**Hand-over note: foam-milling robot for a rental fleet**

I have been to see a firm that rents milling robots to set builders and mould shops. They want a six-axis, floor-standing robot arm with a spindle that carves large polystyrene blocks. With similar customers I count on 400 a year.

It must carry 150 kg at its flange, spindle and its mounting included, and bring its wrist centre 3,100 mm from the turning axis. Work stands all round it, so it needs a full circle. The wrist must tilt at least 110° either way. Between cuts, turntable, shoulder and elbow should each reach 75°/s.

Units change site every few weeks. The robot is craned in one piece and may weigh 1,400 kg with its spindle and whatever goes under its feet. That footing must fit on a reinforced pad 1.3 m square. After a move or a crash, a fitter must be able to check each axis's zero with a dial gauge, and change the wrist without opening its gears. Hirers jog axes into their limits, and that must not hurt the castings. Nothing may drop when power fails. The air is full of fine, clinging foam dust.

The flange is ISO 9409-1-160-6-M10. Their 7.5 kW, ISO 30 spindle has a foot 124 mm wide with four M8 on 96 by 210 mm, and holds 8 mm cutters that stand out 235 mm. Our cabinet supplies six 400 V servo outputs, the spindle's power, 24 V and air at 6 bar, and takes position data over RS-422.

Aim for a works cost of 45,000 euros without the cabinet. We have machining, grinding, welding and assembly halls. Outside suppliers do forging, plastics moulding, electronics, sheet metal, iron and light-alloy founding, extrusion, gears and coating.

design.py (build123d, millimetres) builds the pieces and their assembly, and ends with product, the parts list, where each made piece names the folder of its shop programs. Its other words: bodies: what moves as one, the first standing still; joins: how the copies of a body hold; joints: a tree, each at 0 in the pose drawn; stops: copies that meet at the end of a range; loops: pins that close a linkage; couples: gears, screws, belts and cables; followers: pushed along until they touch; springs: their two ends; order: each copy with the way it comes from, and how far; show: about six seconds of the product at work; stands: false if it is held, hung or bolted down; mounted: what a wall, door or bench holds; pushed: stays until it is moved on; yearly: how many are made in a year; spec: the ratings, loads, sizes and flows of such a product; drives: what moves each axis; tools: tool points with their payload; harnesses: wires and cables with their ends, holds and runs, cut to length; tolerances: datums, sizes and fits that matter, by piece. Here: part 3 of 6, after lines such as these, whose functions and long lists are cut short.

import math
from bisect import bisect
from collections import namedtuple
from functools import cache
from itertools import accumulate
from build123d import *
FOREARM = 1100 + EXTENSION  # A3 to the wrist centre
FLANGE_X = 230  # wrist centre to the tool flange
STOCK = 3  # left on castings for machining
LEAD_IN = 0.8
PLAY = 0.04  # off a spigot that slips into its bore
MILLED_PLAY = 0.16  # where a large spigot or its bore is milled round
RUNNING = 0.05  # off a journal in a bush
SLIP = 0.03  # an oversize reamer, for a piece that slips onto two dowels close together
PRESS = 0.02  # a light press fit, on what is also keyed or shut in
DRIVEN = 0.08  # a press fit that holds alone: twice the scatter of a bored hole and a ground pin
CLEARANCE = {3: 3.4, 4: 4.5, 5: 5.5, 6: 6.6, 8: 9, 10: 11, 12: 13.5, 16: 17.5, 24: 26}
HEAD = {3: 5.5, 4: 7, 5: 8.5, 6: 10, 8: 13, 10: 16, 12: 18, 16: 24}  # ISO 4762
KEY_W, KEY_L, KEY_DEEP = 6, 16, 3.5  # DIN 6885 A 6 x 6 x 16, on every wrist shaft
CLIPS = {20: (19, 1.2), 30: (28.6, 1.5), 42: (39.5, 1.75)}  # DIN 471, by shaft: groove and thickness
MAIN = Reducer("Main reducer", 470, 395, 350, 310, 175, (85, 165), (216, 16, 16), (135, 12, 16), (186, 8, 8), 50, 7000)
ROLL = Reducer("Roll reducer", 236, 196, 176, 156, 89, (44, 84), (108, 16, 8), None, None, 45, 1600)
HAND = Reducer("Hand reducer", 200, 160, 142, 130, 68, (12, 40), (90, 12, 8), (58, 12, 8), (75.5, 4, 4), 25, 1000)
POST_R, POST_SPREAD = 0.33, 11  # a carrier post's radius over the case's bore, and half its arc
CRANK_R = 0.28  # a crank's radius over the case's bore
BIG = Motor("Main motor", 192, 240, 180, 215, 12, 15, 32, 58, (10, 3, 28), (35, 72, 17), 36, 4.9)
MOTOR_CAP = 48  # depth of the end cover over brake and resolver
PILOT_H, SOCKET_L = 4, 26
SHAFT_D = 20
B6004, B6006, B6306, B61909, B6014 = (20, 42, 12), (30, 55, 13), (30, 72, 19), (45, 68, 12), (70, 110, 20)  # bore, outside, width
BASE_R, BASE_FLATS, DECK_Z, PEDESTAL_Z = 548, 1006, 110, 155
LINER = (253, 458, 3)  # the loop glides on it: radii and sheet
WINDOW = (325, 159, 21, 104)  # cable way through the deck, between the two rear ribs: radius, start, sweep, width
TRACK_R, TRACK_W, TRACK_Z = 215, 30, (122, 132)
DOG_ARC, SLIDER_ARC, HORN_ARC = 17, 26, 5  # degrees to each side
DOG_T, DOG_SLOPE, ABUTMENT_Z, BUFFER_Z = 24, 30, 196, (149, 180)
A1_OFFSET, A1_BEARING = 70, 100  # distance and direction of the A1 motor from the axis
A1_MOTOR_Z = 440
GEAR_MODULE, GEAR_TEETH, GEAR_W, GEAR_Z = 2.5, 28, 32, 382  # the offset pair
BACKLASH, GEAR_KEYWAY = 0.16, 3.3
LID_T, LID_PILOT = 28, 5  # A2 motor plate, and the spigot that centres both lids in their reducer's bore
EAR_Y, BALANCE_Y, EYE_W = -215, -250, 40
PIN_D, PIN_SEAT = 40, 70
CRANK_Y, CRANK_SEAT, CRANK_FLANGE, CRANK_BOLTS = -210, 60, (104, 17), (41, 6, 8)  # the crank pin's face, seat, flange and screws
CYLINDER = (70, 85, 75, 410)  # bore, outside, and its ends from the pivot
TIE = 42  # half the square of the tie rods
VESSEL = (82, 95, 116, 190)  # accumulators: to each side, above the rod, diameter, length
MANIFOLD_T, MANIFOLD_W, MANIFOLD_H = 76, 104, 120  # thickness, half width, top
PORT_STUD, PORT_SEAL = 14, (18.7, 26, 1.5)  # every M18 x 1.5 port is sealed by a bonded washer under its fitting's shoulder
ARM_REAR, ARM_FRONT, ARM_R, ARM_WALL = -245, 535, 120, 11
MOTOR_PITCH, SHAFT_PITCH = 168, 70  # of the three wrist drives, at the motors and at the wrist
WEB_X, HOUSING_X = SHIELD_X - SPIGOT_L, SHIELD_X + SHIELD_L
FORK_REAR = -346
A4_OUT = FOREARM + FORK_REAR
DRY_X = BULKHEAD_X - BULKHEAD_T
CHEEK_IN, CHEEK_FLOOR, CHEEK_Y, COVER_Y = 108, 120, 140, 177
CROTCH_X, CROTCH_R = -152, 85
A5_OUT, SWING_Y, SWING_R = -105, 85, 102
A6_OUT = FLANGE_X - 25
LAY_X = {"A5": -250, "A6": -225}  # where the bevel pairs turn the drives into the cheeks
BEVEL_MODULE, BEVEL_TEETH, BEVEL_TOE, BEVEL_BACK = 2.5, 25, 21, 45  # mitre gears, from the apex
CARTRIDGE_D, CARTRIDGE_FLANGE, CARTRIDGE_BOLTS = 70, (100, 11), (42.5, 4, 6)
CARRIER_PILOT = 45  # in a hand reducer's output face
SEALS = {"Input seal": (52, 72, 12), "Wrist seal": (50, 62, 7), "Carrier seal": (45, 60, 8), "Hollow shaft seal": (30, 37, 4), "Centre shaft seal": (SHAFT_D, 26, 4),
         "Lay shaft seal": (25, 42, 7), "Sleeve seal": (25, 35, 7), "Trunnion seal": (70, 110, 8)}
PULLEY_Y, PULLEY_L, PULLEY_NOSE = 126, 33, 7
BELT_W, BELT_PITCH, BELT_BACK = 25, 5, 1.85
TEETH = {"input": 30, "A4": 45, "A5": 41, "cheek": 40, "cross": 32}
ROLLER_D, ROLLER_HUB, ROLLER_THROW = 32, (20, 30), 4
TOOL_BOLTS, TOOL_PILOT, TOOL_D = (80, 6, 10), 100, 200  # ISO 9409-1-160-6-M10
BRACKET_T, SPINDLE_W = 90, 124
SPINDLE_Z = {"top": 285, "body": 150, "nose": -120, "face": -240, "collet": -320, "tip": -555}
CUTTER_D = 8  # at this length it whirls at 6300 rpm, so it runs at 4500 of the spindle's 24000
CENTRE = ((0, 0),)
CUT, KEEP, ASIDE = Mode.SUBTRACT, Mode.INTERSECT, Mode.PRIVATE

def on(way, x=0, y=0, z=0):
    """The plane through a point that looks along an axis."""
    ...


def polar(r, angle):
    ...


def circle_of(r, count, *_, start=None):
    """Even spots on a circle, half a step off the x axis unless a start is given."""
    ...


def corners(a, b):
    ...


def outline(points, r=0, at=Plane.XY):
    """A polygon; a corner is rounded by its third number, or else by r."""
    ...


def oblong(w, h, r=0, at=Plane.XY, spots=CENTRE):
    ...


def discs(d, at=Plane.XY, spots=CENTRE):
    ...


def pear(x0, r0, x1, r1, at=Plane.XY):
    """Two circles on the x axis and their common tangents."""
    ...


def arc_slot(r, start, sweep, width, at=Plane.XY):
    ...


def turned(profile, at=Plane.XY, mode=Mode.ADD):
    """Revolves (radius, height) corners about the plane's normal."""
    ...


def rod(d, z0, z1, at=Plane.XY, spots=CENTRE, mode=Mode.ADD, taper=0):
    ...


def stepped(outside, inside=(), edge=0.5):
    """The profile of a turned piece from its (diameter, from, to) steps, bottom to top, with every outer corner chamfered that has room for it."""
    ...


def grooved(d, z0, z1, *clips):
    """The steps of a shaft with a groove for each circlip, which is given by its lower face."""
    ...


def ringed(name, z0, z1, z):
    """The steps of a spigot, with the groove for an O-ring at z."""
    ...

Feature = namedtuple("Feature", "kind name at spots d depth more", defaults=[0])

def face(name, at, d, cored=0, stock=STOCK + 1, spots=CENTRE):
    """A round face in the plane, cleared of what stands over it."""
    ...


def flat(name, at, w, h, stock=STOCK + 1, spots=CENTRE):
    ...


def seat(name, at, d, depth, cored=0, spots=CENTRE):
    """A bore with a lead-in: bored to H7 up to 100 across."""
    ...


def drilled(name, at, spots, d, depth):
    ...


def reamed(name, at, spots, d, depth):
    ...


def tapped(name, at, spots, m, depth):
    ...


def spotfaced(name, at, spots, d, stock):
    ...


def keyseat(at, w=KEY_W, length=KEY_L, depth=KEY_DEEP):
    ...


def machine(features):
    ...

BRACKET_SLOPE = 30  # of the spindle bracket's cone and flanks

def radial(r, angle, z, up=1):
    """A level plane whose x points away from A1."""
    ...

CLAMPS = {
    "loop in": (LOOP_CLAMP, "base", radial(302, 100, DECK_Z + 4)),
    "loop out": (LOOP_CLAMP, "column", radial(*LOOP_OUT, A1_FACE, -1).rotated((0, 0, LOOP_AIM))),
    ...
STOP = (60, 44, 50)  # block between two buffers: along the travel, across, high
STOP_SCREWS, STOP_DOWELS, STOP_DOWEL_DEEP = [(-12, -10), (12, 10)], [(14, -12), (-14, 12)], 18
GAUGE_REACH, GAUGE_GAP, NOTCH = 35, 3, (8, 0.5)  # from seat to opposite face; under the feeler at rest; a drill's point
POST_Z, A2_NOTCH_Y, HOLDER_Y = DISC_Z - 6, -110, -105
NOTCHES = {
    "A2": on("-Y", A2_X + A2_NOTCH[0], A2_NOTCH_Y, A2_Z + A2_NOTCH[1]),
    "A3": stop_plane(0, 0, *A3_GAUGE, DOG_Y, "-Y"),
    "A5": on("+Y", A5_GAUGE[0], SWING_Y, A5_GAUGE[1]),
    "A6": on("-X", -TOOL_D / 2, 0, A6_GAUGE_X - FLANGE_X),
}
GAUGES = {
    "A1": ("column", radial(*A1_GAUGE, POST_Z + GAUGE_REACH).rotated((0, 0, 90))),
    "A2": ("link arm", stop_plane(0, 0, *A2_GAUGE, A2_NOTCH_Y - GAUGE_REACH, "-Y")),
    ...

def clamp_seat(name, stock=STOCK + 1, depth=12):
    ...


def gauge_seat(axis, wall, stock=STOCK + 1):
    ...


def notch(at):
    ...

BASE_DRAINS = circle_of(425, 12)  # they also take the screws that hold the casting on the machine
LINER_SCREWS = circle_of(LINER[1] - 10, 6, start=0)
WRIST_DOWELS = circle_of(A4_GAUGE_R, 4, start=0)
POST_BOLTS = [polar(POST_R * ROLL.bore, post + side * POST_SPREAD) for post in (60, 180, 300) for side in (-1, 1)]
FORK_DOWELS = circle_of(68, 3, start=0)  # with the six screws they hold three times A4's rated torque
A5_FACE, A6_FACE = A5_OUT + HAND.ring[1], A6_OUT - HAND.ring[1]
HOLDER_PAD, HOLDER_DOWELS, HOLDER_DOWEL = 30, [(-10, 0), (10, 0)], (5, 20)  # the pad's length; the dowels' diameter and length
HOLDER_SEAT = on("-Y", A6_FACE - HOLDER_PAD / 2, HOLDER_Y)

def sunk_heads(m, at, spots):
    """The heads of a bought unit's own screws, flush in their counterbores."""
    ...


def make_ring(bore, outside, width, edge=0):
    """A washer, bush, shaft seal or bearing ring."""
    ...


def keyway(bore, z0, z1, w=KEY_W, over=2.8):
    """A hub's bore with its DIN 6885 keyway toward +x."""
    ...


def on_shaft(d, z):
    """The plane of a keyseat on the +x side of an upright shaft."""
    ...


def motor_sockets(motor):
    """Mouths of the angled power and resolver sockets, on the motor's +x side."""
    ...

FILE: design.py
def make_motor_stator(motor):
    """Laminations with twelve slots, between two winding heads."""
    r, bore, top = 0.4 * motor.side, 0.24 * motor.side, motor.length - MOTOR_CAP - 22
    with BuildPart() as stator:
        turned([(bore + 3, 24, 6), (r - 5, 24, 6), (r - 5, 42), (r, 42), (r, top - 18), (r - 5, top - 18), (r - 5, top, 6), (bore + 3, top, 6), (bore + 3, top - 18), (bore, top - 18), (bore, 42), (bore + 3, 42)])
        rod(4, 42, top - 18, spots=circle_of(bore, 12), mode=CUT)
    return stator.part


def make_motor_rotor(motor):
    rear, journal, (w, over, length) = motor.length - MOTOR_CAP, motor.bearing[0] - 0.06, motor.key
    with BuildPart() as rotor:
        turned(stepped([(motor.shaft, -motor.reach, -PILOT_H - 2), (journal, -PILOT_H - 2, 22.1), (motor.shaft + 8, 22.1, 42), (0.48 * motor.side - 2, 42, rear - 40), (motor.shaft + 8, rear - 40, rear - 18.1),
                        (journal, rear - 18.1, rear + 26), (20, rear + 26, motor.length - 6)]))
        with BuildSketch(on_shaft(motor.shaft, 3 + length / 2 - motor.reach).offset(over)):
            SlotOverall(length, w - PLAY)
        extrude(amount=-2 * over)
        rod(motor.bolt, -motor.reach, 28 - motor.reach, mode=CUT)
    return rotor.part


def make_motor_sockets(motor):
    with BuildPart() as sockets:
        a, b = (mouth.offset(-SOCKET_L).origin for mouth in motor_sockets(motor))
        extrude(oblong(b.Y - a.Y + 28, b.Z - a.Z + 28, 3, on("+X", motor.side / 2 - 2, 0, (a.Z + b.Z) / 2)), 4)
        rod(22, motor.side / 2, a.X + 2, on("+X"), [(a.Y, a.Z), (b.Y, b.Z)])
        for mouth in motor_sockets(motor):
            turned([(0, -SOCKET_L - 16), (13, -SOCKET_L - 16, 4), (13, -12), (11.5, -12), (11.5, 0), (0, 0)], mouth)
    return sockets.part


def make_round_plug():
    """A keyed M23 plug with its coupling nut and gland."""
    with BuildPart() as plug:
        turned(stepped([(28, -12, 8), (25, 8, 40), (21, 40, 52)], [(23, -12, 0), (0, 0, 52)], 1))
    return plug.part


# ================================================================ cycloidal reducers
CASE_RING = 2.5  # from the flange to the O-ring on the spigot; the main reducers are sealed under their lids instead
DOG_SCREWS, DOG_DOWELS = circle_of(*MAIN.case_bolts)[::15], [polar(TRACK_R, side * 3.5) for side in (-1, 1)]
FOOT_BEARING, CARRIER_PORT = 36, [(28, 0)]  # in a main carrier: the floor of the input shaft's bearing, and the oil port
PINION_BEARING, PINION_BEARING_Z = (25, 32, 12), 40  # HK 2512 in a hand carrier, beside the pinion's teeth
CARRIER_SEAL_Z = 12  # in the roll carrier


def reducer_levels(size):
    """Top of the output flange, both faces of the disc pack, and the top of the carrier."""
    return [round(share * size.length) for share in (0.06, 0.33, 0.59, 0.8)]


def make_reducer_case(size):
    lip, low, high, top = reducer_levels(size)
    (z0, z1), (_, _, m) = size.ring, size.case_bolts
    ends = [z1, *[z1 + CASE_RING + side * 1.35 for side in (-1, 1) if size is not MAIN], size.length]
    spigot = [(size.body - (PLAY, 3)[k % 2], a, b) for k, (a, b) in enumerate(zip(ends, ends[1:]))]
    with BuildPart() as case:
        turned(stepped([(size.body, lip + 0.2, z0), (size.flange, z0, z1), *spigot], [(size.bore, lip + 0.2, size.length)], 1))
        rod(0.03 * size.bore, low, high, spots=circle_of(size.bore / 2, 40))  # ring pins
        rod(CLEARANCE[m], z0, z1, spots=circle_of(*size.case_bolts), mode=CUT)
        if size is not ROLL:
            rod(HEAD[m] + 1.5, z0, z0 + m + 1, spots=circle_of(*size.case_bolts), mode=CUT)
        if size is MAIN:
            rod(12, z0, z0 + 20, spots=DOG_DOWELS, mode=CUT)
        if size is ROLL:
            rod(8, z0, z1, spots=WRIST_DOWELS, mode=CUT)
        if size.lid_bolts:
            rod(size.lid_bolts[2], size.length - 3 * size.lid_bolts[2], size.length, spots=circle_of(*size.lid_bolts, start=0), mode=CUT)
    return case.part

def reducer_posts(size, z, grow=0):
    return [arc_slot(POST_R * size.bore, post - POST_SPREAD, 2 * POST_SPREAD, 0.13 * size.bore + grow, on("+Z", z=z)) for post in (60, 180, 300)]


def make_reducer_carrier(size):
    lip, low, high, top = reducer_levels(size)
    with BuildPart() as carrier:
        turned(stepped([(110 - PLAY, -6, 0)] * (size.length > 100) + [(size.bore, 0, lip), (size.journal, lip, low)]))
        rod(size.journal, high, top)
        for post in reducer_posts(size, low):
            extrude(post, high - low)
        rod(0.1 * size.bore, low - lip, top, spots=circle_of(CRANK_R * size.bore, 3, start=0), mode=CUT)
        rod(size.pinion + 2, -6 if size in (ROLL, HAND) else low - lip, top, mode=CUT)
        if size is MAIN:
            turned(stepped([(37, FOOT_BEARING - 2, FOOT_BEARING), (B6004[1], FOOT_BEARING, low)], edge=99), mode=CUT)
            rod(14, -6, 8, spots=CARRIER_PORT, mode=CUT)
            rod(8, 8, low, spots=CARRIER_PORT, mode=CUT)
        if size.out_bolts:
            rod(size.out_bolts[2], 0, 2.25 * size.out_bolts[2], spots=circle_of(*size.out_bolts), mode=CUT)
        else:
            rod(CLEARANCE[12], 0, top, spots=POST_BOLTS, mode=CUT)
            rod(10, 0, 12, spots=FORK_DOWELS, mode=CUT)
            rod(B6306[1] - PLAY, -4, 0)
            rod(SEALS["Carrier seal"][1], -4, CARRIER_SEAL_Z + SEALS["Carrier seal"][2], mode=CUT)
        if size is HAND:
            rod(CARRIER_PILOT, 0, 5, mode=CUT)
            rod(PINION_BEARING[1] + 1, 0, low, mode=CUT)
            rod(PINION_BEARING[1] - DRIVEN / 2, low, PINION_BEARING_Z + PINION_BEARING[2], mode=CUT)
    return carrier.part


def make_reducer_disc(size):
    """39 lobes, drawn on the axis and just clear of the ring pins"""
    _, low, high, _ = reducer_levels(size)
    r, thick = 0.484 * size.bore, (high - low) / 2 - 0.6
    with BuildPart() as disc:
        rod(2 * r, 0, thick)
        rod(0.055 * size.bore, 0, thick, spots=circle_of(r + 0.012 * size.bore, 39), mode=CUT)
        for window in reducer_posts(size, 0, 0.03 * size.bore):
            extrude(window, thick, mode=CUT)
        rod(0.16 * size.bore, 0, thick, spots=[(x + 0.006 * size.bore, y) for x, y in circle_of(CRANK_R * size.bore, 3, start=0)], mode=CUT)
        rod(size.pinion + 10, 0, thick, mode=CUT)
    return disc.part


def make_reducer_crank(size):
    """Eccentrics and the spur gear that the input pinion turns."""
    lip, low, high, top = reducer_levels(size)
    with BuildPart() as crank:
        rod(0.1 * size.bore, low - lip, top + 2)
        rod(0.16 * size.bore, low, high, spots=[(0.006 * size.bore, 0)])
        turned(stepped([(2 * CRANK_R * size.bore - size.pinion - 0.4, top + 2, top + 2 + 0.11 * size.length)]))
    return crank.part


def make_input_gear(size, length):
    """Socketed on a main motor's shaft, from the motor's flange toward -z."""
    with BuildPart() as gear:
        turned(stepped([(size.pinion, -length, -38), (52, -38, -PILOT_H - 2)], [(22, -length, -94), (CLEARANCE[BIG.bolt], -94, -PILOT_H - 2)]))
        keyway(BIG.shaft + PLAY / 2, -BIG.reach, 0, BIG.key[0], GEAR_KEYWAY)
    return gear.part


def make_a1_input_shaft():
    """It stands on a bearing in the carrier, under a second one in the gear housing."""
    top, foot = GEAR_Z + GEAR_W - PEDESTAL_Z, FOOT_BEARING + B6004[2]
    with BuildPart() as shaft:
        turned(stepped([(SHAFT_D + PRESS / 2, FOOT_BEARING + 1, foot), (26, foot, foot + 4), (40, foot + 4, 134), (MAIN.pinion, 134, 170), (40, 170, top - GEAR_W),
                        (BIG.shaft + PRESS, top - GEAR_W, top), (26, top, top + 3), (SHAFT_D + PRESS / 2, top + 3, top + 14)]))
        machine([keyseat(on_shaft(BIG.shaft + PRESS, top - GEAR_W / 2), 10, 28, 5 + PRESS / 2)])
    return shaft.part


def make_hand_input_gear(z_end, shoulder, key):
    """The pinion of a hand reducer, with a 20 mm stub that ends at z_end."""
    tip, outward = HAND.length - 1, z_end < 0
    with BuildPart() as gear:
        turned(stepped([(SHAFT_D, z_end, shoulder), (HAND.pinion, shoulder, tip)] if outward else [(HAND.pinion, PINION_BEARING_Z - 1, shoulder), (SHAFT_D, shoulder, z_end)]))
        rod(8, z_end, z_end + (20 if outward else -20), mode=CUT)
        machine([keyseat(on_shaft(SHAFT_D, key))])
    return gear.part


PULLEY_SPACER = (B61909[0], 52, 2)
INPUT_X = {"A4": DRY_X - PULLEY_SPACER[2], "A5": DRY_X - 42}  # where each input pulley's hub begins
NEEDLE, NEEDLE_Z = (30, 37, 16), 16  # HK 3016 in the A4 input gear's nose, from the output face
NEEDLE_SEAL_Z = NEEDLE_Z - 5


def make_roll_input_gear():
    """Hollow, for the A5 and A6 shafts. It runs in a 61909 in the bulkhead, beside its pulley, and on the hollow shaft next to that shaft's 6306."""
    nose, journal, shoulder = CARRIER_SEAL_Z - 2, A4_OUT - DRY_X - B61909[2], A4_OUT - INPUT_X["A4"]
    end = shoulder + PULLEY_L + 4
    with BuildPart() as gear:
        turned(stepped([(ROLL.pinion, nose, journal - 13), (SEALS["Wrist seal"][0], journal - 13, journal), (B61909[0], journal, shoulder), *grooved(42, shoulder, end, shoulder + PULLEY_L)],
                       [(NEEDLE[1] - DRIVEN / 2, nose, NEEDLE_Z + NEEDLE[2]), (31, NEEDLE_Z + NEEDLE[2], end)]))
        machine([keyseat(on_shaft(42, shoulder + PULLEY_L / 2))])
    return gear.part


# ================================================================ wrist transmission
# Keyed hubs and bearings sit between shoulders, circlips and end screws. Their push fits, k5 or h6 in H7, are drawn at the nominal size
def pulley_r(teeth):
    return teeth * BELT_PITCH / 2 / math.pi - 0.57


def make_pulley(teeth, bore):
    """HTD 5M, with a hub nose and one flange."""
    r = pulley_r(teeth)
    with BuildPart() as pulley:
        turned(stepped([(bore + 6, 0, 5.5), (2 * r + 4, 5.5, PULLEY_NOSE), (2 * r, PULLEY_NOSE, PULLEY_L)], edge=0.4))
        rod(3.1, PULLEY_NOSE, PULLEY_L, spots=circle_of(r - 0.6, teeth), mode=CUT)
        keyway(bore, 0, PULLEY_L)
    return pulley.part


def belt_line(belt, out):
    """Round both pulleys and under the roller, at a distance from the pulleys' tips."""
    wheels = [(Vector(0, 0), pulley_r(TEETH[belt.first]) + out), (Vector(belt.distance, 0), pulley_r(TEETH[belt.second]) + out), (Vector(*belt.roller), out - BELT_BACK - ROLLER_D / 2)]
    spans = []
    for (a, r), (b, s) in zip(wheels, wheels[1:] + wheels[:1]):
        normal = (b - a).normalized().rotate(Axis.Z, -math.degrees(math.acos((r - s) / (b - a).length)))
        spans.append((a + normal * r, b + normal * s))
    with BuildSketch() as sketch:
        with BuildLine():
            for (start, end), (following, _) in zip(spans, spans[1:] + spans[:1]):
                Line(start, end)
                TangentArc(end, following, tangent=end - start)
        make_face()
    return sketch.sketch


def make_belt(size):
    """Its teeth are left off"""
    with BuildPart() as belt:
        extrude(belt_line(size, BELT_BACK - 0.05), BELT_W)
        extrude(belt_line(size, 0.05), BELT_W, mode=CUT)
    return belt.part


def make_roller_hub():
    """Turned by its flats about the screw, it moves the roller into the belt."""
    d, length = ROLLER_HUB
    with BuildPart() as hub:
        turned(stepped([(d, 0, length)]))
        extrude(oblong(d, 4, 0, on("+Z", z=length), [(0, -10.5), (0, 10.5)]), -2.4, mode=CUT)
        rod(CLEARANCE[6], 0, length, spots=[(ROLLER_THROW, 0)], mode=CUT)
    return hub.part


def gear_outline(module, teeth, at, flatten=1.0, backlash=BACKLASH):
    """Involute teeth, the first on the x axis. flatten: the cosine of a bevel gear's cone angle."""
    pitch, virtual = module * teeth / 2, module * teeth / 2 / flatten
    base = virtual * math.cos(math.radians(20))
    involute = lambda r: math.tan(a := math.acos(min(base / r, 1))) - a
    half = lambda h: math.degrees((math.pi * module / 4 - backlash / 2) / virtual + involute(virtual) - involute(virtual + h)) / flatten
    heights = [-1.25 * module, max(base - virtual, -0.9 * module), 0.05 * module, module]
    with BuildSketch(at) as sketch:
        with BuildLine():
            for k in range(teeth):
                up, down, following = ([polar(pitch + h * flatten, 360 * n / teeth + side * half(h)) for h in heights] for n, side in ((k, -1), (k, 1), (k + 1, -1)))
                for flank in (up, down):
                    Line(*flank[:2])
                    ThreePointArc(*flank[1:])
                Line(up[3], down[3])
                Line(down[0], following[0])
        make_face()
    return sketch.sketch


@cache
def make_mitre_gear(bore):
    """Its apex is the origin."""
    heel, tip = BEVEL_MODULE * BEVEL_TEETH / 2, BEVEL_MODULE * math.sqrt(0.5)
    with BuildPart() as gear:
        loft([gear_outline(BEVEL_MODULE * z / heel, BEVEL_TEETH, on("+Z", z=z), 1, 0.3 * z / heel) for z in (BEVEL_TOE + 1, heel)], ruled=True)
        rod(round(2 * (heel + tip)), 0, BEVEL_BACK, mode=KEEP)
        turned([(0, BEVEL_TOE), (19, BEVEL_TOE), (19, BEVEL_TOE + 2), (heel - 2 * tip, heel), (22, heel + 5), (22, BEVEL_BACK - 4), (bore / 2 + 3, BEVEL_BACK - 4), (bore / 2 + 3, BEVEL_BACK), (0, BEVEL_BACK)])
        keyway(bore, BEVEL_TOE, BEVEL_BACK)
    return gear.part


CV_REAR, CV_FRONT, CV_R = ARM_REAR + 84, ARM_FRONT - 92, 14  # joint centres of the outer drive shafts
CV_L = math.hypot(CV_FRONT - CV_REAR, MOTOR_PITCH - SHAFT_PITCH)


SPLINE_MODULE, SPLINE_TEETH, SPLINE_L, SPLINE_TIP, SPLINE_NECK = 1, 17, 26, 18.9, 14.2  # on the rear end of each input shaft
CUP_HUB = 40
CUP_SCREW = on("-X", -CUP_HUB / 2, 0, -54)  # opposite the key; the cup is a push fit, which spares the motor's bearings


def make_joint_cup(motor=None):
    """The outer race of a constant-velocity joint, about its centre. Its hub is keyed for a motor, or splined behind a funnel that finds the input shaft."""
    with BuildPart() as cup:
        turned(stepped([(CUP_HUB, -74, -24), (48, -24, 10)], edge=1))
        Sphere(CV_R + 0.3, mode=CUT)
        rod(24, 0, 10, mode=CUT)
        for k in range(6):
            extrude(oblong(8, 6.2, 0, radial(CV_R - 0.5, 30 + 60 * k, -7)), 17, mode=CUT)
        if motor:
            keyway(motor.shaft, -74, -33.5, motor.key[0], 3.3)
            rod(8, -CUP_HUB / 2, 0, CUP_SCREW, mode=CUT)
        else:
            extrude(gear_outline(SPLINE_MODULE, SPLINE_TEETH, on("-Z", z=-33.5), backlash=0), 41, mode=CUT)
            turned([(0, -74), (17, -74), (7.6, -34 - SPLINE_L), (7.6, -33.5), (0, -33.5)], mode=CUT)
    return cup.part


def make_drive_shaft():
    with BuildPart() as shaft:
        rod(16, 0, CV_L)
        turned(stepped([(22, 45, CV_L - 45)], edge=2))
        for z in (0, CV_L):
            turned([(0, z - 8), (11.8, z - 8), (CV_R, z - 2.5), (CV_R, z + 2.5), (11.8, z + 8), (0, z + 8)])
            for k in range(6):
                rod(5.6, 8, CV_R + 2, Plane((0, 0, z), x_dir=(0, 0, 1), z_dir=(*polar(1, 30 + 60 * k), 0)))
    return shaft.part


# ================================================================ counterbalance fittings
def make_accumulator():
    d, length = VESSEL[2:]
    with BuildPart() as vessel:
        turned([(3, -PORT_STUD), (9, -PORT_STUD), (9, 0), (17, 0), (17, 22), (d / 2, 22, 39), (d / 2, length - 14, 44), (12, length - 14), (12, length), (0, length),
                (0, length - 21), (d / 2 - 7, length - 21, 38), (d / 2 - 7, 29, 33), (3, 29)])
    return vessel.part


def make_pressure_gauge():
    with BuildPart() as gauge:
        turned(stepped([(18, -PORT_STUD, 0), (27, 0, 8), (50, 8, 28)], [(0, -PORT_STUD, 26), (44, 26, 28)], 0.6))
    return gauge.part


# ================================================================ electrospindle, about its axis; its foot looks toward -x
SPINDLE_SCREWS = [(y, z) for y in (-48, 48) for z in (-105, 105)]
PORT_R, PORT_ARM = 100, 28  # the elbows on the shroud


def shroud_port(angle, z, dip):
    """The mouth of an elbow on the shroud, which looks outward and down."""
    return Plane(radial(PORT_R, angle, z).location * Rot(0, 90 + dip, 0)).offset(PORT_ARM)


SPINDLE_PORTS = {"power": shroud_port(42, 235, 80), "signals": shroud_port(62, 235, 80)}
SPINDLE_DOWELS = [(48, -75), (48, 75)]
SPINDLE_AIR = {"release": on("+Z", 97, -9, 236), "blast": on("+Z", 97, 9, 236), "purge": shroud_port(82, 215, 80)}  # push-in fittings


def make_spindle_housing():
    w, z = SPINDLE_W / 2, SPINDLE_Z
    with BuildPart() as housing:
        extrude(outline([(-w, -w), (w - 26, -w), (w, 26 - w), (w, w - 26), (w - 26, w), (-w, w)], 4, on("+Z", z=z["nose"])), z["body"] - z["nose"])
        rod(104, z["nose"], z["body"], mode=CUT)
        extrude(oblong(6, 6, 0, on("+Z", w, 20, z["nose"])), z["body"] - z["nose"], mode=CUT)
        rod(8, -w, 18 - w, on("+X"), SPINDLE_SCREWS, CUT)
        # One dowel enters a hole, and the other a slot that points at it
        rod(10, -w, 13 - w, on("+X"), SPINDLE_DOWELS[:1], CUT)
        machine([keyseat(Plane((-w, *SPINDLE_DOWELS[1]), x_dir=(0, 0, 1), z_dir=(-1, 0, 0)), 10, 14, 13)])
        # The tool release button
        extrude(oblong(20, 40, 3, on("+X", w, -22, -76)), 6)
        rod(10, 0, 8, on("+X", w, -22, -76))
    return housing.part


def make_spindle_nose():
    z = SPINDLE_Z
    with BuildPart() as nose:
        turned(stepped([(118, z["face"], z["nose"] - 12)], edge=3))
        extrude(oblong(SPINDLE_W - 2, SPINDLE_W - 2, 34, on("+Z", z=z["nose"])), -13)
        turned(stepped([(50.2, z["face"], z["face"] + 14), (80, z["face"] + 14, z["nose"])], edge=99), mode=CUT)
    return nose.part


def make_spindle_top():
    """The fan shroud round the tool release cylinder."""
    z = SPINDLE_Z
    with BuildPart() as top:
        turned(stepped([(168, z["body"], z["top"] - 14)], [(80, z["body"], z["body"] + 24), (0, z["body"] + 24, z["body"] + 30), (150, z["body"] + 30, z["top"] - 14)], 1))
        for d, at in (*[(23, port) for port in SPINDLE_PORTS.values()], (14, SPINDLE_AIR["purge"])):
            knee = at.offset(-PORT_ARM).origin
            turned(stepped([(d + 1, 77, PORT_R + d / 2 + 3)], edge=3), Plane((0, 0, knee.Z), z_dir=(knee.X, knee.Y, 0)))
            rod(d, -PORT_ARM, 0, at)
        rod(10, 77, 124, Plane((0, 0, 225), z_dir=(*polar(1, 119), 0)))  # a post for a cable tie
    return top.part


def make_spindle_cap():
    z = SPINDLE_Z["top"]
    with BuildPart() as cap:
        turned(stepped([(174, z - 14, z)], edge=3))
        for r in (20, 32, 44):
            for start in (20, 140, 260):
                extrude(arc_slot(r, start, 85, 6, on("+Z", z=z)), -14, mode=CUT)
        sunk_heads(6, on("+Z", z=z), circle_of(76, 6))
    return cap.part


def make_spindle_terminal_box():
    with BuildPart() as box:
        extrude(oblong(68, 135, 8, on("+X", SPINDLE_W / 2, 0, 78)), 36)
        fillet(box.edges().group_by(Axis.X)[-1], 5)
        sunk_heads(4, on("+X", SPINDLE_W / 2 + 36, 0, 78), corners(23, 50))
        # The air block stands on it, in front of the shroud
        extrude(oblong(22, 42, 4, on("+Z", 96, 0, 138)), 88)
        for line in ("release", "blast"):
            rod(14, -10, 0, SPINDLE_AIR[line])
    return box.part


def make_spindle_shaft():
    z = SPINDLE_Z
    with BuildPart() as shaft:
        turned(stepped([(50, z["face"] - 4, z["face"] + 47.1), (58, z["face"] + 47.1, -75), (63, -75, 105), (58, 105, z["body"] - 0.1), (50, z["body"] - 0.1, z["body"] + 20)]))
        turned([(0, 0), (31.75 / 2, 0), (31.75 / 2 - 7, 48), (0, 48)], on("+Z", z=z["face"] - 4), CUT)  # ISO 30 taper
    return shaft.part


HOLDER_END = SPINDLE_Z["collet"] - SPINDLE_Z["face"] + 6


def make_tool_holder():
    """ISO 30 with an ER32 collet, from its gauge line."""
    with BuildPart() as holder:
        turned([(0, 48), (31.75 / 2 - 7, 48), (31.75 / 2, 0), (31.75 / 2, -2), (30, -2), (30, -8), (26.5, -10), (26.5, -13), (30, -15), (30, -21), (25, -23), (25, -44), (20, -46), (20, HOLDER_END),
                (CUTTER_D / 2 - PRESS, HOLDER_END), (CUTTER_D / 2 - PRESS, HOLDER_END + 40), (0, HOLDER_END + 40)])
    return holder.part


def make_collet_nut():
    with BuildPart() as nut:
        turned(stepped([(50, 0, 28)], [(24, 0, 2), (40, 2, 28)], 0.6))
        rod(6, 0, 14, spots=circle_of(25.5, 6), mode=CUT)
    return nut.part


def make_foam_cutter():
    length = SPINDLE_Z["collet"] + 42 - SPINDLE_Z["tip"]
    with BuildPart() as mill:
        turned([(0, 0), (CUTTER_D / 2, 0, 3.5), (CUTTER_D / 2, length), (0, length)])
        rod(4, 0, 150, spots=circle_of(CUTTER_D / 2, 3), mode=CUT)
    return mill.part


def make_panel_socket():
    """An M23 receptacle for a 20 mm panel hole."""
    with BuildPart() as socket:
        turned(stepped([(20, -14, 0), (30, 0, 4), (23, 4, 22)], [(0, -14, 12), (19, 12, 22)]))
    return socket.part


HEAVY_SCREWS = corners(65, 16)  # size 24B housing


def make_heavy_socket():
    with BuildPart() as socket:
        extrude(oblong(140, 44, 5), 4)
        extrude(oblong(118, 40, 6), 28)
        extrude(oblong(106, 33, 2), -22)
        extrude(oblong(108, 32, 3, on("+Z", z=28)), -14, mode=CUT)
        rod(4, 14, 24, spots=[(x, y) for x in range(-45, 46, 18) for y in (-9, 0, 9)])
        rod(CLEARANCE[4], 0, 4, spots=HEAVY_SCREWS, mode=CUT)
    return socket.part


# ================================================================ A1 and A2: gear housing, gears, motor plate
A1_MOTOR = Plane((*polar(A1_OFFSET, A1_BEARING), A1_MOTOR_Z), x_dir=(-1, 0, 0), z_dir=(0, 0, 1))
GEARBOX_Z, GEARBOX_FLANGE = PEDESTAL_Z + MAIN.length, 16
GEARBOX_ROOF = GEAR_Z + GEAR_W + 3
LID_SCREWS = circle_of(*MAIN.lid_bolts, start=0)
LID_RING = (354, 3)  # O-ring under both lids
OIL_PLUG, OIL_DRAIN = [(-60, -125)], [(60, 125)]  # in the A2 motor plate
FILLER = on("+Z", -135, 20, A1_MOTOR_Z)  # beside the motor, in the open well. The oil stands 40 under it, half-way up the gears
GEARBOX_CUTS = [
    face("spigot end", on("-Z", z=GEARBOX_Z - LID_PILOT), MAIN.bore + 12, MAIN.bore - 34),
    Feature("spigot", "reducer spigot", on("-Z", z=GEARBOX_Z - LID_PILOT - 4), CENTRE, MAIN.bore - MILLED_PLAY, LID_PILOT + 4, 404),
    Feature("groove", "O-ring groove", on("-Z", z=GEARBOX_Z), CENTRE, sum(LID_RING), 2.3, 4),
    face("bearing boss", on("-Z", z=GEARBOX_ROOF), 56),
    seat("input shaft bearing", on("-Z", z=GEARBOX_ROOF), B6004[1], B6004[2] + 0.3),
    spotfaced("bearing relief", on("-Z", z=GEARBOX_ROOF + B6004[2] + 1.5), CENTRE, 37, 2),
    drilled("lid screws", on("-Z", z=GEARBOX_Z), LID_SCREWS, CLEARANCE[8], GEARBOX_FLANGE + 3),
    face("motor face", A1_MOTOR, 330, 50),
    seat("motor pilot", A1_MOTOR, BIG.pilot, PILOT_H + 1, 80),
    seat("gear opening", A1_MOTOR.offset(-PILOT_H - 1), 84, 24, 76),
    tapped("motor screws", A1_MOTOR, circle_of(BIG.circle / 2, 4), 12, 24),
    spotfaced("lid screw seats", on("+Z", z=GEARBOX_Z + GEARBOX_FLANGE), LID_SCREWS, 15, 4),
    tapped("oil filler", FILLER, CENTRE, 18, A1_MOTOR_Z - GEARBOX_ROOF + 5),
]


@cache
def gearbox_skin():
    with BuildPart() as skin:
        rod(388, GEARBOX_Z - STOCK, GEARBOX_Z + GEARBOX_FLANGE + 1, taper=2)
        extrude(oblong(188, 188, 24, A1_MOTOR.offset(GEARBOX_Z - A1_MOTOR_Z)), A1_MOTOR_Z - GEARBOX_Z + STOCK, taper=1.1)
        rod(112, GEARBOX_Z, A1_MOTOR_Z + STOCK, taper=1.1)
        extrude(pear(0, 28, 60, 40, FILLER.offset(GEARBOX_Z - A1_MOTOR_Z)), A1_MOTOR_Z - GEARBOX_Z + STOCK, taper=1.1)
        turned([(MAIN.bore / 2 + r, z) for r, z in ((-14, 0), (-13, LID_PILOT), (STOCK, LID_PILOT), (STOCK + 1, 0))], on("-Z", z=GEARBOX_Z - STOCK))
    return skin.part


@cache
def gearbox_rooms():
    with BuildPart() as rooms:
        for room in (pear(0, 46, A1_OFFSET, 84, radial(0, A1_BEARING, GEARBOX_Z - 10)), pear(0, 17, 75, 29, FILLER.offset(GEARBOX_Z - 10 - A1_MOTOR_Z))):
            extrude(room, GEARBOX_ROOF - GEARBOX_Z + 9, taper=2)
        rod(79, -30, 10, A1_MOTOR, taper=2)
    return rooms.part


def make_a1_gear_housing():
    with BuildPart() as housing:
        add(gearbox_skin())
        add(gearbox_rooms(), mode=CUT)
        machine(GEARBOX_CUTS)
    return housing.part


def make_a1_gear():
    with BuildPart() as gear:
        extrude(gear_outline(GEAR_MODULE, GEAR_TEETH, Plane.XY), GEAR_W)
        keyway(BIG.shaft, 0, GEAR_W, BIG.key[0], GEAR_KEYWAY)
    return gear.part


def lathed(profile, features=()):
    with BuildPart() as piece:
        turned(profile)
        machine(features)
    return piece.part


END_PLATE_T = 10
END_PLATE = stepped([(44, 0, END_PLATE_T)])
END_PLATE_CUTS = [drilled("screw", on("+Z", z=END_PLATE_T), CENTRE, CLEARANCE[12], END_PLATE_T)]


def make_shaft_end_plate():
    """Draws the motor's gear against its spacer"""
    return lathed(END_PLATE, END_PLATE_CUTS)


MOTOR_PLATE = stepped([(MAIN.bore - 2 * PLAY, -LID_PILOT, 0), (390, 0, LID_T)], [(60, -LID_PILOT, 11), (72, 11, LID_T - PILOT_H - 1), (BIG.pilot, LID_T - PILOT_H - 1, LID_T)], LEAD_IN)
MOTOR_PLATE_CUTS = [
    tapped("motor screws", on("+Z", z=LID_T), circle_of(BIG.circle / 2, 4), 12, 19),
    drilled("lid screws", on("+Z", z=LID_T), LID_SCREWS, CLEARANCE[8], LID_T),
    tapped("oil plug", on("+Z", z=LID_T), OIL_PLUG + OIL_DRAIN, 18, LID_T + LID_PILOT + 3),
    Feature("groove", "O-ring groove", on("-Z"), CENTRE, sum(LID_RING), 2.3, 4),
]


def make_a2_motor_plate():
    return lathed(MOTOR_PLATE, MOTOR_PLATE_CUTS)


def bearing_bore(z0, z1, z2):
    """Seats a 6004 between a shoulder at z0 and a DIN 472 circlip at z1."""
    return [(B6004[1], z0, z1), (44.5, z1, z1 + 1.85), (B6004[1], z1 + 1.85, z2)]


CARTRIDGE_TOP = CHEEK_FLOOR + CARTRIDGE_FLANGE[1]
CARTRIDGE_RING, CARTRIDGE_SEAL = CHEEK_FLOOR - 8, PULLEY_Y - 22
CARTRIDGE = stepped([*ringed("Cartridge O-ring", BEVEL_BACK - 3, CHEEK_FLOOR, CARTRIDGE_RING), (CARTRIDGE_FLANGE[0], CHEEK_FLOOR, CARTRIDGE_TOP)],
                    [(37, BEVEL_BACK - 3, BEVEL_BACK), *bearing_bore(BEVEL_BACK, PULLEY_Y, CARTRIDGE_TOP)])
CARTRIDGE_CUTS = [drilled("screws", on("+Z", z=CARTRIDGE_TOP), circle_of(*CARTRIDGE_BOLTS), CLEARANCE[6], CARTRIDGE_FLANGE[1]),
                  spotfaced("screw heads", on("+Z", z=CARTRIDGE_TOP - 6), circle_of(*CARTRIDGE_BOLTS), 11, 6)]


def make_bearing_cartridge():
    """Carries a lay shaft; z runs from the apex of its mitre gear."""
    return lathed(CARTRIDGE, CARTRIDGE_CUTS)


LAY_ENDS = (BEVEL_TOE + 0.5, PULLEY_Y + PULLEY_L - 0.5)
BEVEL_KEY, PULLEY_KEY = (BEVEL_TOE + BEVEL_BACK) / 2, PULLEY_Y + PULLEY_L / 2
LAY_SHAFT = stepped([(SHAFT_D, LAY_ENDS[0], BEVEL_BACK + B6004[2]), (25, BEVEL_BACK + B6004[2], PULLEY_Y - B6004[2]), (SHAFT_D, PULLEY_Y - B6004[2], LAY_ENDS[1])])
LAY_SHAFT_ENDS = [tapped("end screw", on(way, z=z), CENTRE, 8, 17) for way, z in zip(("-Z", "+Z"), LAY_ENDS)]
LAY_SHAFT_CUTS = [keyseat(on_shaft(SHAFT_D, z)) for z in (BEVEL_KEY, PULLEY_KEY)]


def make_lay_shaft():
    return lathed(LAY_SHAFT, LAY_SHAFT_ENDS + LAY_SHAFT_CUTS)


A5_APEX = FOREARM + LAY_X["A5"]
HOLLOW_BEARING, HOLLOW_PULLEY = A5_APEX - A4_OUT - 4 - B6306[2], A5_APEX - INPUT_X["A5"]
HOLLOW_ENDS = (BEVEL_TOE - 4, A5_APEX - WEB_X)
STEADY, STEADY_Z = (SHAFT_D, 26, 12), HOLLOW_ENDS[1] - 18  # HK 2012 in its rear end halves the centre shaft's span
HOLLOW_CLIPS = (BEVEL_TOE - CLIPS[30][1], HOLLOW_BEARING + B6306[2], HOLLOW_PULLEY - CLIPS[30][1], HOLLOW_PULLEY + PULLEY_L)
HOLLOW_SHAFT = stepped([*grooved(30, HOLLOW_ENDS[0], BEVEL_BACK, HOLLOW_CLIPS[0]), (38, BEVEL_BACK, HOLLOW_BEARING), *grooved(30, HOLLOW_BEARING, HOLLOW_ENDS[1], *HOLLOW_CLIPS[1:])],
                       [(21, HOLLOW_ENDS[0], STEADY_Z), (STEADY[1] - DRIVEN / 2, STEADY_Z, HOLLOW_ENDS[1])])
HOLLOW_SHAFT_CUTS = [keyseat(on_shaft(30, z)) for z in (BEVEL_KEY, HOLLOW_PULLEY + PULLEY_L / 2)]


def make_hollow_shaft():
    """Brings A5's drive through the A4 reducer, between a 6006 in the shield and a 6306 in the fork; z runs back from the apex of its mitre gear."""
    return lathed(HOLLOW_SHAFT, HOLLOW_SHAFT_CUTS)


# The three shafts through the extension: rear end, front end and the middle of the front key, along the arm
STRAIGHT_FRONT = CV_REAR + CV_L
MUFF, MUFF_X = (36, 60), 895  # couples A6's to the centre shaft, which runs on through the hollow shaft
INPUT_SHAFTS = {
    **{axis: (CV_FRONT + 34, DRY_X + B6004[2] + 3, x - PULLEY_L / 2 - PULLEY_NOSE) for axis, x in INPUT_X.items()},
    "A6": (CV_FRONT + 42, MUFF_X - 1, MUFF_X - MUFF[1] / 4),
}
REAR_JOURNAL = (SHAFT_D - PLAY, 41, 70)  # slips into the extension's bearing
# Circlips on each side of the shield's bearing, which locates the shaft, of the pulley, and of the front bearing, which floats
INPUT_CLIPS = {axis: [clip for rear, width in ((WEB_X, B6004[2]), (x - PULLEY_NOSE - PULLEY_L, PULLEY_L), (DRY_X, B6004[2])) for clip in (rear - CLIPS[SHAFT_D][1], rear + width)]
               for axis, x in INPUT_X.items()}


def input_shaft_profile(axis):
    rear, front, _ = INPUT_SHAFTS[axis]
    tip, neck = SPLINE_TIP / 2, SPLINE_NECK / 2
    nose = [(neck, 0), (tip, 4), (tip, SPLINE_L), (neck, SPLINE_L), (neck, SPLINE_L + 7), (tip, SPLINE_L + 10)]
    return nose + stepped([REAR_JOURNAL, *grooved(SHAFT_D, REAR_JOURNAL[2], front - rear, *(x - rear for x in INPUT_CLIPS.get(axis, ())))], edge=99)[:-1] + [(0, 0)]


def input_shaft_cuts(axis):
    rear, _, key = INPUT_SHAFTS[axis]
    return [keyseat(on_shaft(SHAFT_D, key - rear))]


def make_input_shaft(axis):
    """Its pointed spline passes through the rear bearing, and a cone leads the journal in."""
    with BuildPart() as shaft:
        turned(input_shaft_profile(axis))
        extrude(discs(SHAFT_D) - gear_outline(SPLINE_MODULE, SPLINE_TEETH, Plane.XY, backlash=PLAY), SPLINE_L, mode=CUT)
        machine(input_shaft_cuts(axis))
    return shaft.part


CENTRE_APEX = FOREARM + LAY_X["A6"] - MUFF_X
CENTRE_L, CENTRE_CLIP, CENTRE_KEYS = CENTRE_APEX + BEVEL_BACK + B6004[2] - 0.5, CENTRE_APEX + BEVEL_TOE - CLIPS[SHAFT_D][1], (MUFF[1] / 4, CENTRE_APEX + BEVEL_KEY)
CENTRE_SHAFT = [(SHAFT_D / 2 - 0.45, 0), *stepped(grooved(SHAFT_D, 2, CENTRE_L, CENTRE_CLIP), edge=99)[:-1], (0, 0)]
CENTRE_SHAFT_CUTS = [*[keyseat(on_shaft(SHAFT_D, z)) for z in CENTRE_KEYS], tapped("end screw", on("+Z", z=CENTRE_L), CENTRE, 8, 17)]


def make_centre_shaft():
    """The needle bearing and the seal in the hollow shaft run on its hard skin."""
    return lathed(CENTRE_SHAFT, CENTRE_SHAFT_CUTS)


MUFF_SCREWS = [on("-X", -MUFF[0] / 2, 0, side * MUFF[1] / 4) for side in (-1, 1)]


def make_muff():
    """A push fit on both shafts, with a set screw opposite each key."""
    d, length = MUFF
    with BuildPart() as muff:
        turned(stepped([(d, -length / 2, length / 2)], [(SHAFT_D, -length / 2, length / 2)], 1))
        keyway(SHAFT_D, -length / 2, length / 2, KEY_W, 2.8)
        for at in MUFF_SCREWS:
            rod(6, -d / 2, 0, at, mode=CUT)
    return muff.part


SNOUT_TOP = A6_OUT - HAND.length
SNOUT = stepped([(54, BEVEL_BACK - 3, SNOUT_TOP - 8), (158, SNOUT_TOP - 8, SNOUT_TOP), (HAND.bore - 2 * PLAY, SNOUT_TOP, SNOUT_TOP + 3)],
                [(37, BEVEL_BACK - 3, BEVEL_BACK), *bearing_bore(BEVEL_BACK, BEVEL_BACK + B6004[2], BEVEL_BACK + 19), (44, BEVEL_BACK + 19, SNOUT_TOP + 3)])
SNOUT_CUTS = [drilled("screws", on("-Z", z=SNOUT_TOP - 8), circle_of(*HAND.lid_bolts, start=0), CLEARANCE[4], 8), drilled("oil holes", on("-Z", z=SNOUT_TOP - 8), circle_of(56, 4), 12, 11)]


def make_a6_bearing_flange():
    return lathed(SNOUT, SNOUT_CUTS)


SLEEVE_TOP = CHEEK_FLOOR + 3
PILOT_RING = 2  # from a hand reducer's output face
SLEEVE = stepped([*ringed("Pilot O-ring", -A5_OUT - 4.8, 1 - A5_OUT, -A5_OUT - PILOT_RING), (52 - PLAY, 1 - A5_OUT, CHEEK_FLOOR), (132, CHEEK_FLOOR, SLEEVE_TOP), (56, SLEEVE_TOP, CARTRIDGE_TOP)],
                 [(SEALS["Sleeve seal"][1], -A5_OUT - 4.8, PULLEY_Y - B6004[2]), *bearing_bore(PULLEY_Y - B6004[2], PULLEY_Y, CARTRIDGE_TOP)])
SLEEVE_CUTS = [drilled("reducer screws", on("+Z", z=SLEEVE_TOP), circle_of(*HAND.out_bolts), CLEARANCE[8], SLEEVE_TOP - CHEEK_FLOOR)]


def make_centring_sleeve():
    """Centres the A5 reducer on its cheek and carries the input gear's bearing. Its flange spreads the load of the reducer's screws."""
    return lathed(SLEEVE, SLEEVE_CUTS)


PLUG_DEEP, PLUG_WAIST = CROTCH_X - LAY_X["A6"] - BEVEL_BACK - B6004[2], 38
PLUG_RING = -2.6
BEARING_PLUG = stepped([(B6004[1] - PLAY, -PLUG_DEEP, -11.1), (PLUG_WAIST, -11.1, -4.9), *ringed("Plug O-ring", -4.9, 0, PLUG_RING), (48, 0, 4)], [(30, -PLUG_DEEP, -8), (0, -8, 4)])


def make_bearing_plug():
    """Takes the thrust of the centre shaft's mitre gear; two set screws enter its groove."""
    return lathed(BEARING_PLUG)


FLANGE_T = FLANGE_X - A6_OUT

TOOL_FLANGE = stepped([*ringed("Pilot O-ring", -FLANGE_T - 4.8, -FLANGE_T, -FLANGE_T - PILOT_RING), (TOOL_D, -FLANGE_T, 0)], [(0, -FLANGE_T - 4.8, -8), (TOOL_PILOT, -8, 0)])
TOOL_DOWEL = [(TOOL_BOLTS[0], 0)]
TOOL_FLANGE_CUTS = [
    drilled("carrier screws", Plane.XY, circle_of(*HAND.out_bolts), CLEARANCE[8], FLANGE_T),
    spotfaced("carrier screw heads", on("+Z", z=-10), circle_of(*HAND.out_bolts), 13.5, 10),
    tapped("tool screws", Plane.XY, circle_of(*TOOL_BOLTS), 10, 18),
    reamed("tool dowel", Plane.XY, TOOL_DOWEL, 10, 12),
    notch(NOTCHES["A6"]),
]


def make_tool_flange():
    return lathed(TOOL_FLANGE, TOOL_FLANGE_CUTS)


GUIDE_HOLE = 8.5


def guide_d(teeth):
    return round(2 * pulley_r(teeth) + 7)


def make_belt_guide(teeth):
    """The loose second flange of a driving pulley."""
    return make_ring(GUIDE_HOLE, guide_d(teeth), 2)


# ================================================================ zeroing cartridges and stops
GAUGE_ENDS, GAUGE_COLLAR, SPRING_Z = (-9, 30), 10, (6, 24)
GAUGE = stepped([(10, GAUGE_ENDS[0], -2.5), (7.7, -2.5, 0), (18, 0, GAUGE_COLLAR), (11.7, GAUGE_COLLAR, GAUGE_COLLAR + 3), (14, GAUGE_COLLAR + 3, GAUGE_ENDS[1])], edge=0.6)
GAUGE_BORES = [drilled("feeler's guide", on("+Z", z=GAUGE_ENDS[1]), CENTRE, 4.1, 28), drilled("feeler's guide", on("-Z", z=GAUGE_ENDS[0]), CENTRE, 4.1, 12),
               *[spotfaced("spring room", on("+Z", z=z), CENTRE, d, GAUGE_ENDS[1] - z) for d, z in ((6.5, SPRING_Z[0]), (8, SPRING_Z[1] - 7))]]
GAUGE_FLATS = [flat("spanner flat", on("+Z", 0, side * 20, 2), 46, 24, GAUGE_COLLAR - 1) for side in (-1, 1)]
FEELER_CLIP = (3.2, 7, 0.6)  # DIN 6799: under the cartridge, and over the spring
FEELER_CLIPS = (GAUGE_ENDS[0] - FEELER_CLIP[2], SPRING_Z[1])
FEELER_TIP = GAUGE_GAP - GAUGE_REACH
FEELER = [(0, FEELER_TIP), (0.5, FEELER_TIP), (2, FEELER_TIP + 1.5), *[(r, z + rise) for z in FEELER_CLIPS for r, rise in ((2, -0.1), (1.6, -0.1), (1.6, 0.7), (2, 0.7))],
          (2, GAUGE_ENDS[1] + 1.7), (1.7, GAUGE_ENDS[1] + 2), (0, GAUGE_ENDS[1] + 2)]
FEELER_STROKE = GAUGE_GAP + NOTCH[1] + 0.3 * (NOTCH[0] - 1)
FEELER_SPRING = (0.5, 6, 9, 24)  # wire, outside, coils, free length
ANVILS = {"Zeroing post": (25, POST_Z - DECK_Z, 16, 20), "Zeroing anvil": (12, GAUGES["A4"][1].origin.X - GAUGE_REACH - FORK_REAR + ROLL.ring[0], 8, 12)}  # body and stub


def make_zeroing_cartridge():
    """The dial gauge screws onto it in place of the cap."""
    return lathed(GAUGE, GAUGE_BORES + GAUGE_FLATS)


def make_feeler():
    return lathed(FEELER)


def make_feeler_spring():
    wire, outside, *_ = FEELER_SPRING
    return make_ring(outside - 2 * wire, outside, SPRING_Z[1] - SPRING_Z[0])


def anvil_form(name):
    d, high, stub, deep = ANVILS[name]
    return stepped([(stub + DRIVEN / 2, -deep, 0), (d, 0, high)]), [notch(on("+Z", z=high))]


def make_anvil(name):
    """Brings a notch up to the feeler of A1 or A4."""
    return lathed(*anvil_form(name))


HOLDER_BAR = (A6_FACE - HOLDER_PAD, FLANGE_X - 2, 20, TOOL_D / 2 + GAUGE_REACH + HOLDER_Y)  # its ends, width and thickness
HOLDER_TOP = HOLDER_SEAT.offset(HOLDER_BAR[3])
HOLDER_CUTS = [drilled("screw", HOLDER_TOP, CENTRE, CLEARANCE[8], HOLDER_BAR[3]), reamed("dowels", HOLDER_TOP, HOLDER_DOWELS, HOLDER_DOWEL[0], HOLDER_BAR[3] + 1),
               gauge_seat("A6", HOLDER_BAR[3])[1]]


def make_cartridge_holder():
    """Holds A6's cartridge over the tool flange's rim."""
    rear, front, width, thick = HOLDER_BAR
    with BuildPart() as holder:
        extrude(oblong(front - rear, width, 0, on("-Y", (rear + front) / 2, HOLDER_Y)), thick)
        machine(HOLDER_CUTS)
    return holder.part


def track_sector(arc, at=Plane.XY):
    """A length of the trailing stop's track, less its play, about the x axis."""
    inner, outer = (TRACK_R + side * (TRACK_W / 2 - 0.15) for side in (-1, 1))
    with BuildSketch(at) as sector:
        with BuildLine():
            for r in (inner, outer):
                CenterArc((0, 0), r, -arc, 2 * arc)
            for angle in (-arc, arc):
                Line(polar(inner, angle), polar(outer, angle))
        make_face()
    return sector.sketch


DOG_Z = PEDESTAL_Z + MAIN.ring[0]
HORN_Z, DOG_BLANK = DOG_Z - 1, DOG_ARC + 1.5


def slopes(arc, z, up):
    """The two faces on which dog and horn meet, from the level z. Half-way up the dog they are radial, at arc to each side."""
    back = abs(z - DOG_Z + DOG_T / 2) * math.tan(math.radians(DOG_SLOPE))
    edges = [Plane((*polar(TRACK_R, side * arc), z), x_dir=(*polar(side * up, side * arc), 0), z_dir=(0, 0, up)) for side in (-1, 1)]
    return [Feature("slope", "slope", at, [(0, -back)], TRACK_W + 6, DOG_T + 2, DOG_SLOPE) for at in edges]


DOG_FACE = on("-Z", z=DOG_Z - DOG_T)
DOG_CUTS = [*slopes(DOG_ARC, DOG_Z - DOG_T, -1), drilled("screws", DOG_FACE, DOG_SCREWS, CLEARANCE[16], DOG_T), reamed("dowels", DOG_FACE, DOG_DOWELS, 12 + SLIP, DOG_T + 1)]
SLIDER_ENDS = [Plane((*polar(TRACK_R, side * SLIDER_ARC), z), z_dir=(*polar(1, side * (SLIDER_ARC + 90)), 0)) for z in BUFFER_Z for side in (-1, 1)]
SLIDER_CUTS = [*[flat("shoulder", radial(TRACK_R, side * HORN_ARC, ABUTMENT_Z), 70, 90, HORN_Z - ABUTMENT_Z, [(-5, side * 52)]) for side in (-1, 1)],
               *slopes(HORN_ARC, HORN_Z, 1), *[tapped("buffer", at, CENTRE, 8, 10) for at in SLIDER_ENDS]]


def make_a1_dog():
    with BuildPart() as dog:
        extrude(track_sector(DOG_BLANK, DOG_FACE), -DOG_T)
        machine(DOG_CUTS)
    return dog.part


def make_stop_slider():
    """The reducer's flange, just over its horn, keeps it in the track."""
    with BuildPart() as slider:
        extrude(track_sector(SLIDER_ARC, on("+Z", z=TRACK_Z[0])), HORN_Z - TRACK_Z[0])
        machine(SLIDER_CUTS)
    return slider.part


LINER_HOLES = [*[(*spot, 10) for spot in BASE_DRAINS], *[(*spot, CLEARANCE[6]) for spot in LINER_SCREWS], (0, 0, 2 * LINER[0])]


def liner_windows():
    """The first laps over the edge of the deck's window; the second clears the clamp's pad."""
    clamp, _, at = CLAMPS["loop in"]
    return [arc_slot(*WINDOW[:3], WINDOW[3] - 6), oblong(clamp.screws + 24, clamp.width + 10, 9, at.offset(-at.origin.Z))]


def make_loop_liner():
    with BuildPart() as liner:
        rod(2 * LINER[1], 0, LINER[2])
        for *spot, d in LINER_HOLES:
            rod(d, 0, LINER[2], spots=[tuple(spot)], mode=CUT)
        for window in liner_windows():
            extrude(window, LINER[2], mode=CUT)
    return liner.part


STOP_CUTS = [
    drilled("screws", on("+Z", z=STOP[2]), STOP_SCREWS, CLEARANCE[12], STOP[2]),
    spotfaced("screw heads", on("+Z", z=STOP[2] - 13), STOP_SCREWS, 20, 13),
    reamed("dowels", on("+Z", z=STOP[2]), STOP_DOWELS, 12 + SLIP, STOP[2] + 1),
    *[tapped("buffer", on(way, side * STOP[0] / 2, 0, 28), CENTRE, 8, 10) for way, side in (("+X", 1), ("-X", -1))],
]


def make_stop_block():
    with BuildPart() as block:
        extrude(oblong(*STOP[:2]), STOP[2])
        machine(STOP_CUTS)
    return block.part


# ================================================================ spindle bracket, from the tool flange's face
# A wedge: it flares as a cone from the flange's rim to the length of the spindle's foot, while its flanks close in to the foot's width.
BRACKET_W, BRACKET_H, BRACKET_D = 176, 240, 188
BRACKET_GRIP, BRACKET_SEATS = 25, BRACKET_T - 31  # where the heads of the flange's screws and of the spindle's bear
BRACKET_CUTS = [
    *[Feature("slope", "flank", Plane((BRACKET_T, side * SPINDLE_W / 2, 0), x_dir=(0, 0, -side), z_dir=(1, 0, 0)), CENTRE, BRACKET_H + 6, 48, BRACKET_SLOPE) for side in (1, -1)],
    Feature("spigot", "flange pilot", on("-X", -10), CENTRE, TOOL_PILOT - MILLED_PLAY, 10, 320),
    reamed("dowel", on("-X"), TOOL_DOWEL, 10, 14),
    spotfaced("spindle screw heads", on("-X", BRACKET_SEATS), SPINDLE_SCREWS, 15, BRACKET_SEATS),
    drilled("spindle screws", on("+X", BRACKET_T), SPINDLE_SCREWS, CLEARANCE[8], BRACKET_T - BRACKET_SEATS),
    spotfaced("flange screw heads", on("+X", BRACKET_GRIP), circle_of(*TOOL_BOLTS), 18, BRACKET_T - BRACKET_GRIP),
    drilled("flange screws", on("-X"), circle_of(*TOOL_BOLTS), CLEARANCE[10], BRACKET_GRIP),
    reamed("spindle dowels", on("+X", BRACKET_T), SPINDLE_DOWELS, 10, 12),
    face("lightening pocket", on("+X", 24), 100, stock=BRACKET_T - 24),
    clamp_seat("bracket")[1],
]


def make_spindle_bracket():
    with BuildPart() as bracket:
        turned([(0, 0), (BRACKET_D / 2, 0), (BRACKET_D / 2 + BRACKET_T * math.tan(math.radians(BRACKET_SLOPE)), BRACKET_T), (0, BRACKET_T)], on("+X"))
        extrude(oblong(BRACKET_W, BRACKET_H, 0, on("+X")), BRACKET_T, mode=KEEP)
        rod(TOOL_PILOT + 4, -6, 0, on("+X"))
        machine(BRACKET_CUTS)
    return bracket.part


# ================================================================ counterbalance: z runs from the rear pivot along the rod, x is up
PIN_TOP = EAR_Y - BALANCE_Y + EYE_W / 2 + 0.3
JOURNAL = (PIN_D - RUNNING, PIN_TOP - EYE_W - 0.6, PIN_TOP)
PIN = stepped([(PIN_D + DRIVEN, -PIN_SEAT, 0), (54, 0, JOURNAL[1]), JOURNAL], edge=1)
PIN_ENDS = [tapped("end screw", on("+Z", z=PIN_TOP), CENTRE, 16, 32)]


def make_pivot_pin():
    return lathed(PIN, PIN_ENDS)


CRANK_FOOT = EAR_Y - CRANK_Y
CRANK_COLLAR = CRANK_FOOT + CRANK_FLANGE[1]
CRANK = stepped([(CRANK_SEAT + DRIVEN / 2, CRANK_FOOT - PIN_SEAT, CRANK_FOOT), (CRANK_FLANGE[0], CRANK_FOOT, CRANK_COLLAR), (54, CRANK_COLLAR, JOURNAL[1]), JOURNAL], edge=1)
CRANK_CUTS = [drilled("screws", on("+Z", z=CRANK_COLLAR), circle_of(*CRANK_BOLTS), CLEARANCE[8], CRANK_FLANGE[1]),
              spotfaced("screw heads", on("+Z", z=CRANK_COLLAR - 9), circle_of(*CRANK_BOLTS), 15, 9)]


def make_crank_pin():
    """Its wide seat and screwed flange spread the counterbalance's pull over the aluminium boss"""
    return lathed(CRANK, PIN_ENDS + CRANK_CUTS)


TIE_SPOTS = corners(TIE, TIE)
MANIFOLD_Z = CYLINDER[3] - 14
HOOD_POSTS = [(55, 0, 62), (MANIFOLD_H, -36, MANIFOLD_Z + 48), (MANIFOLD_H, 36, MANIFOLD_Z + 48)]
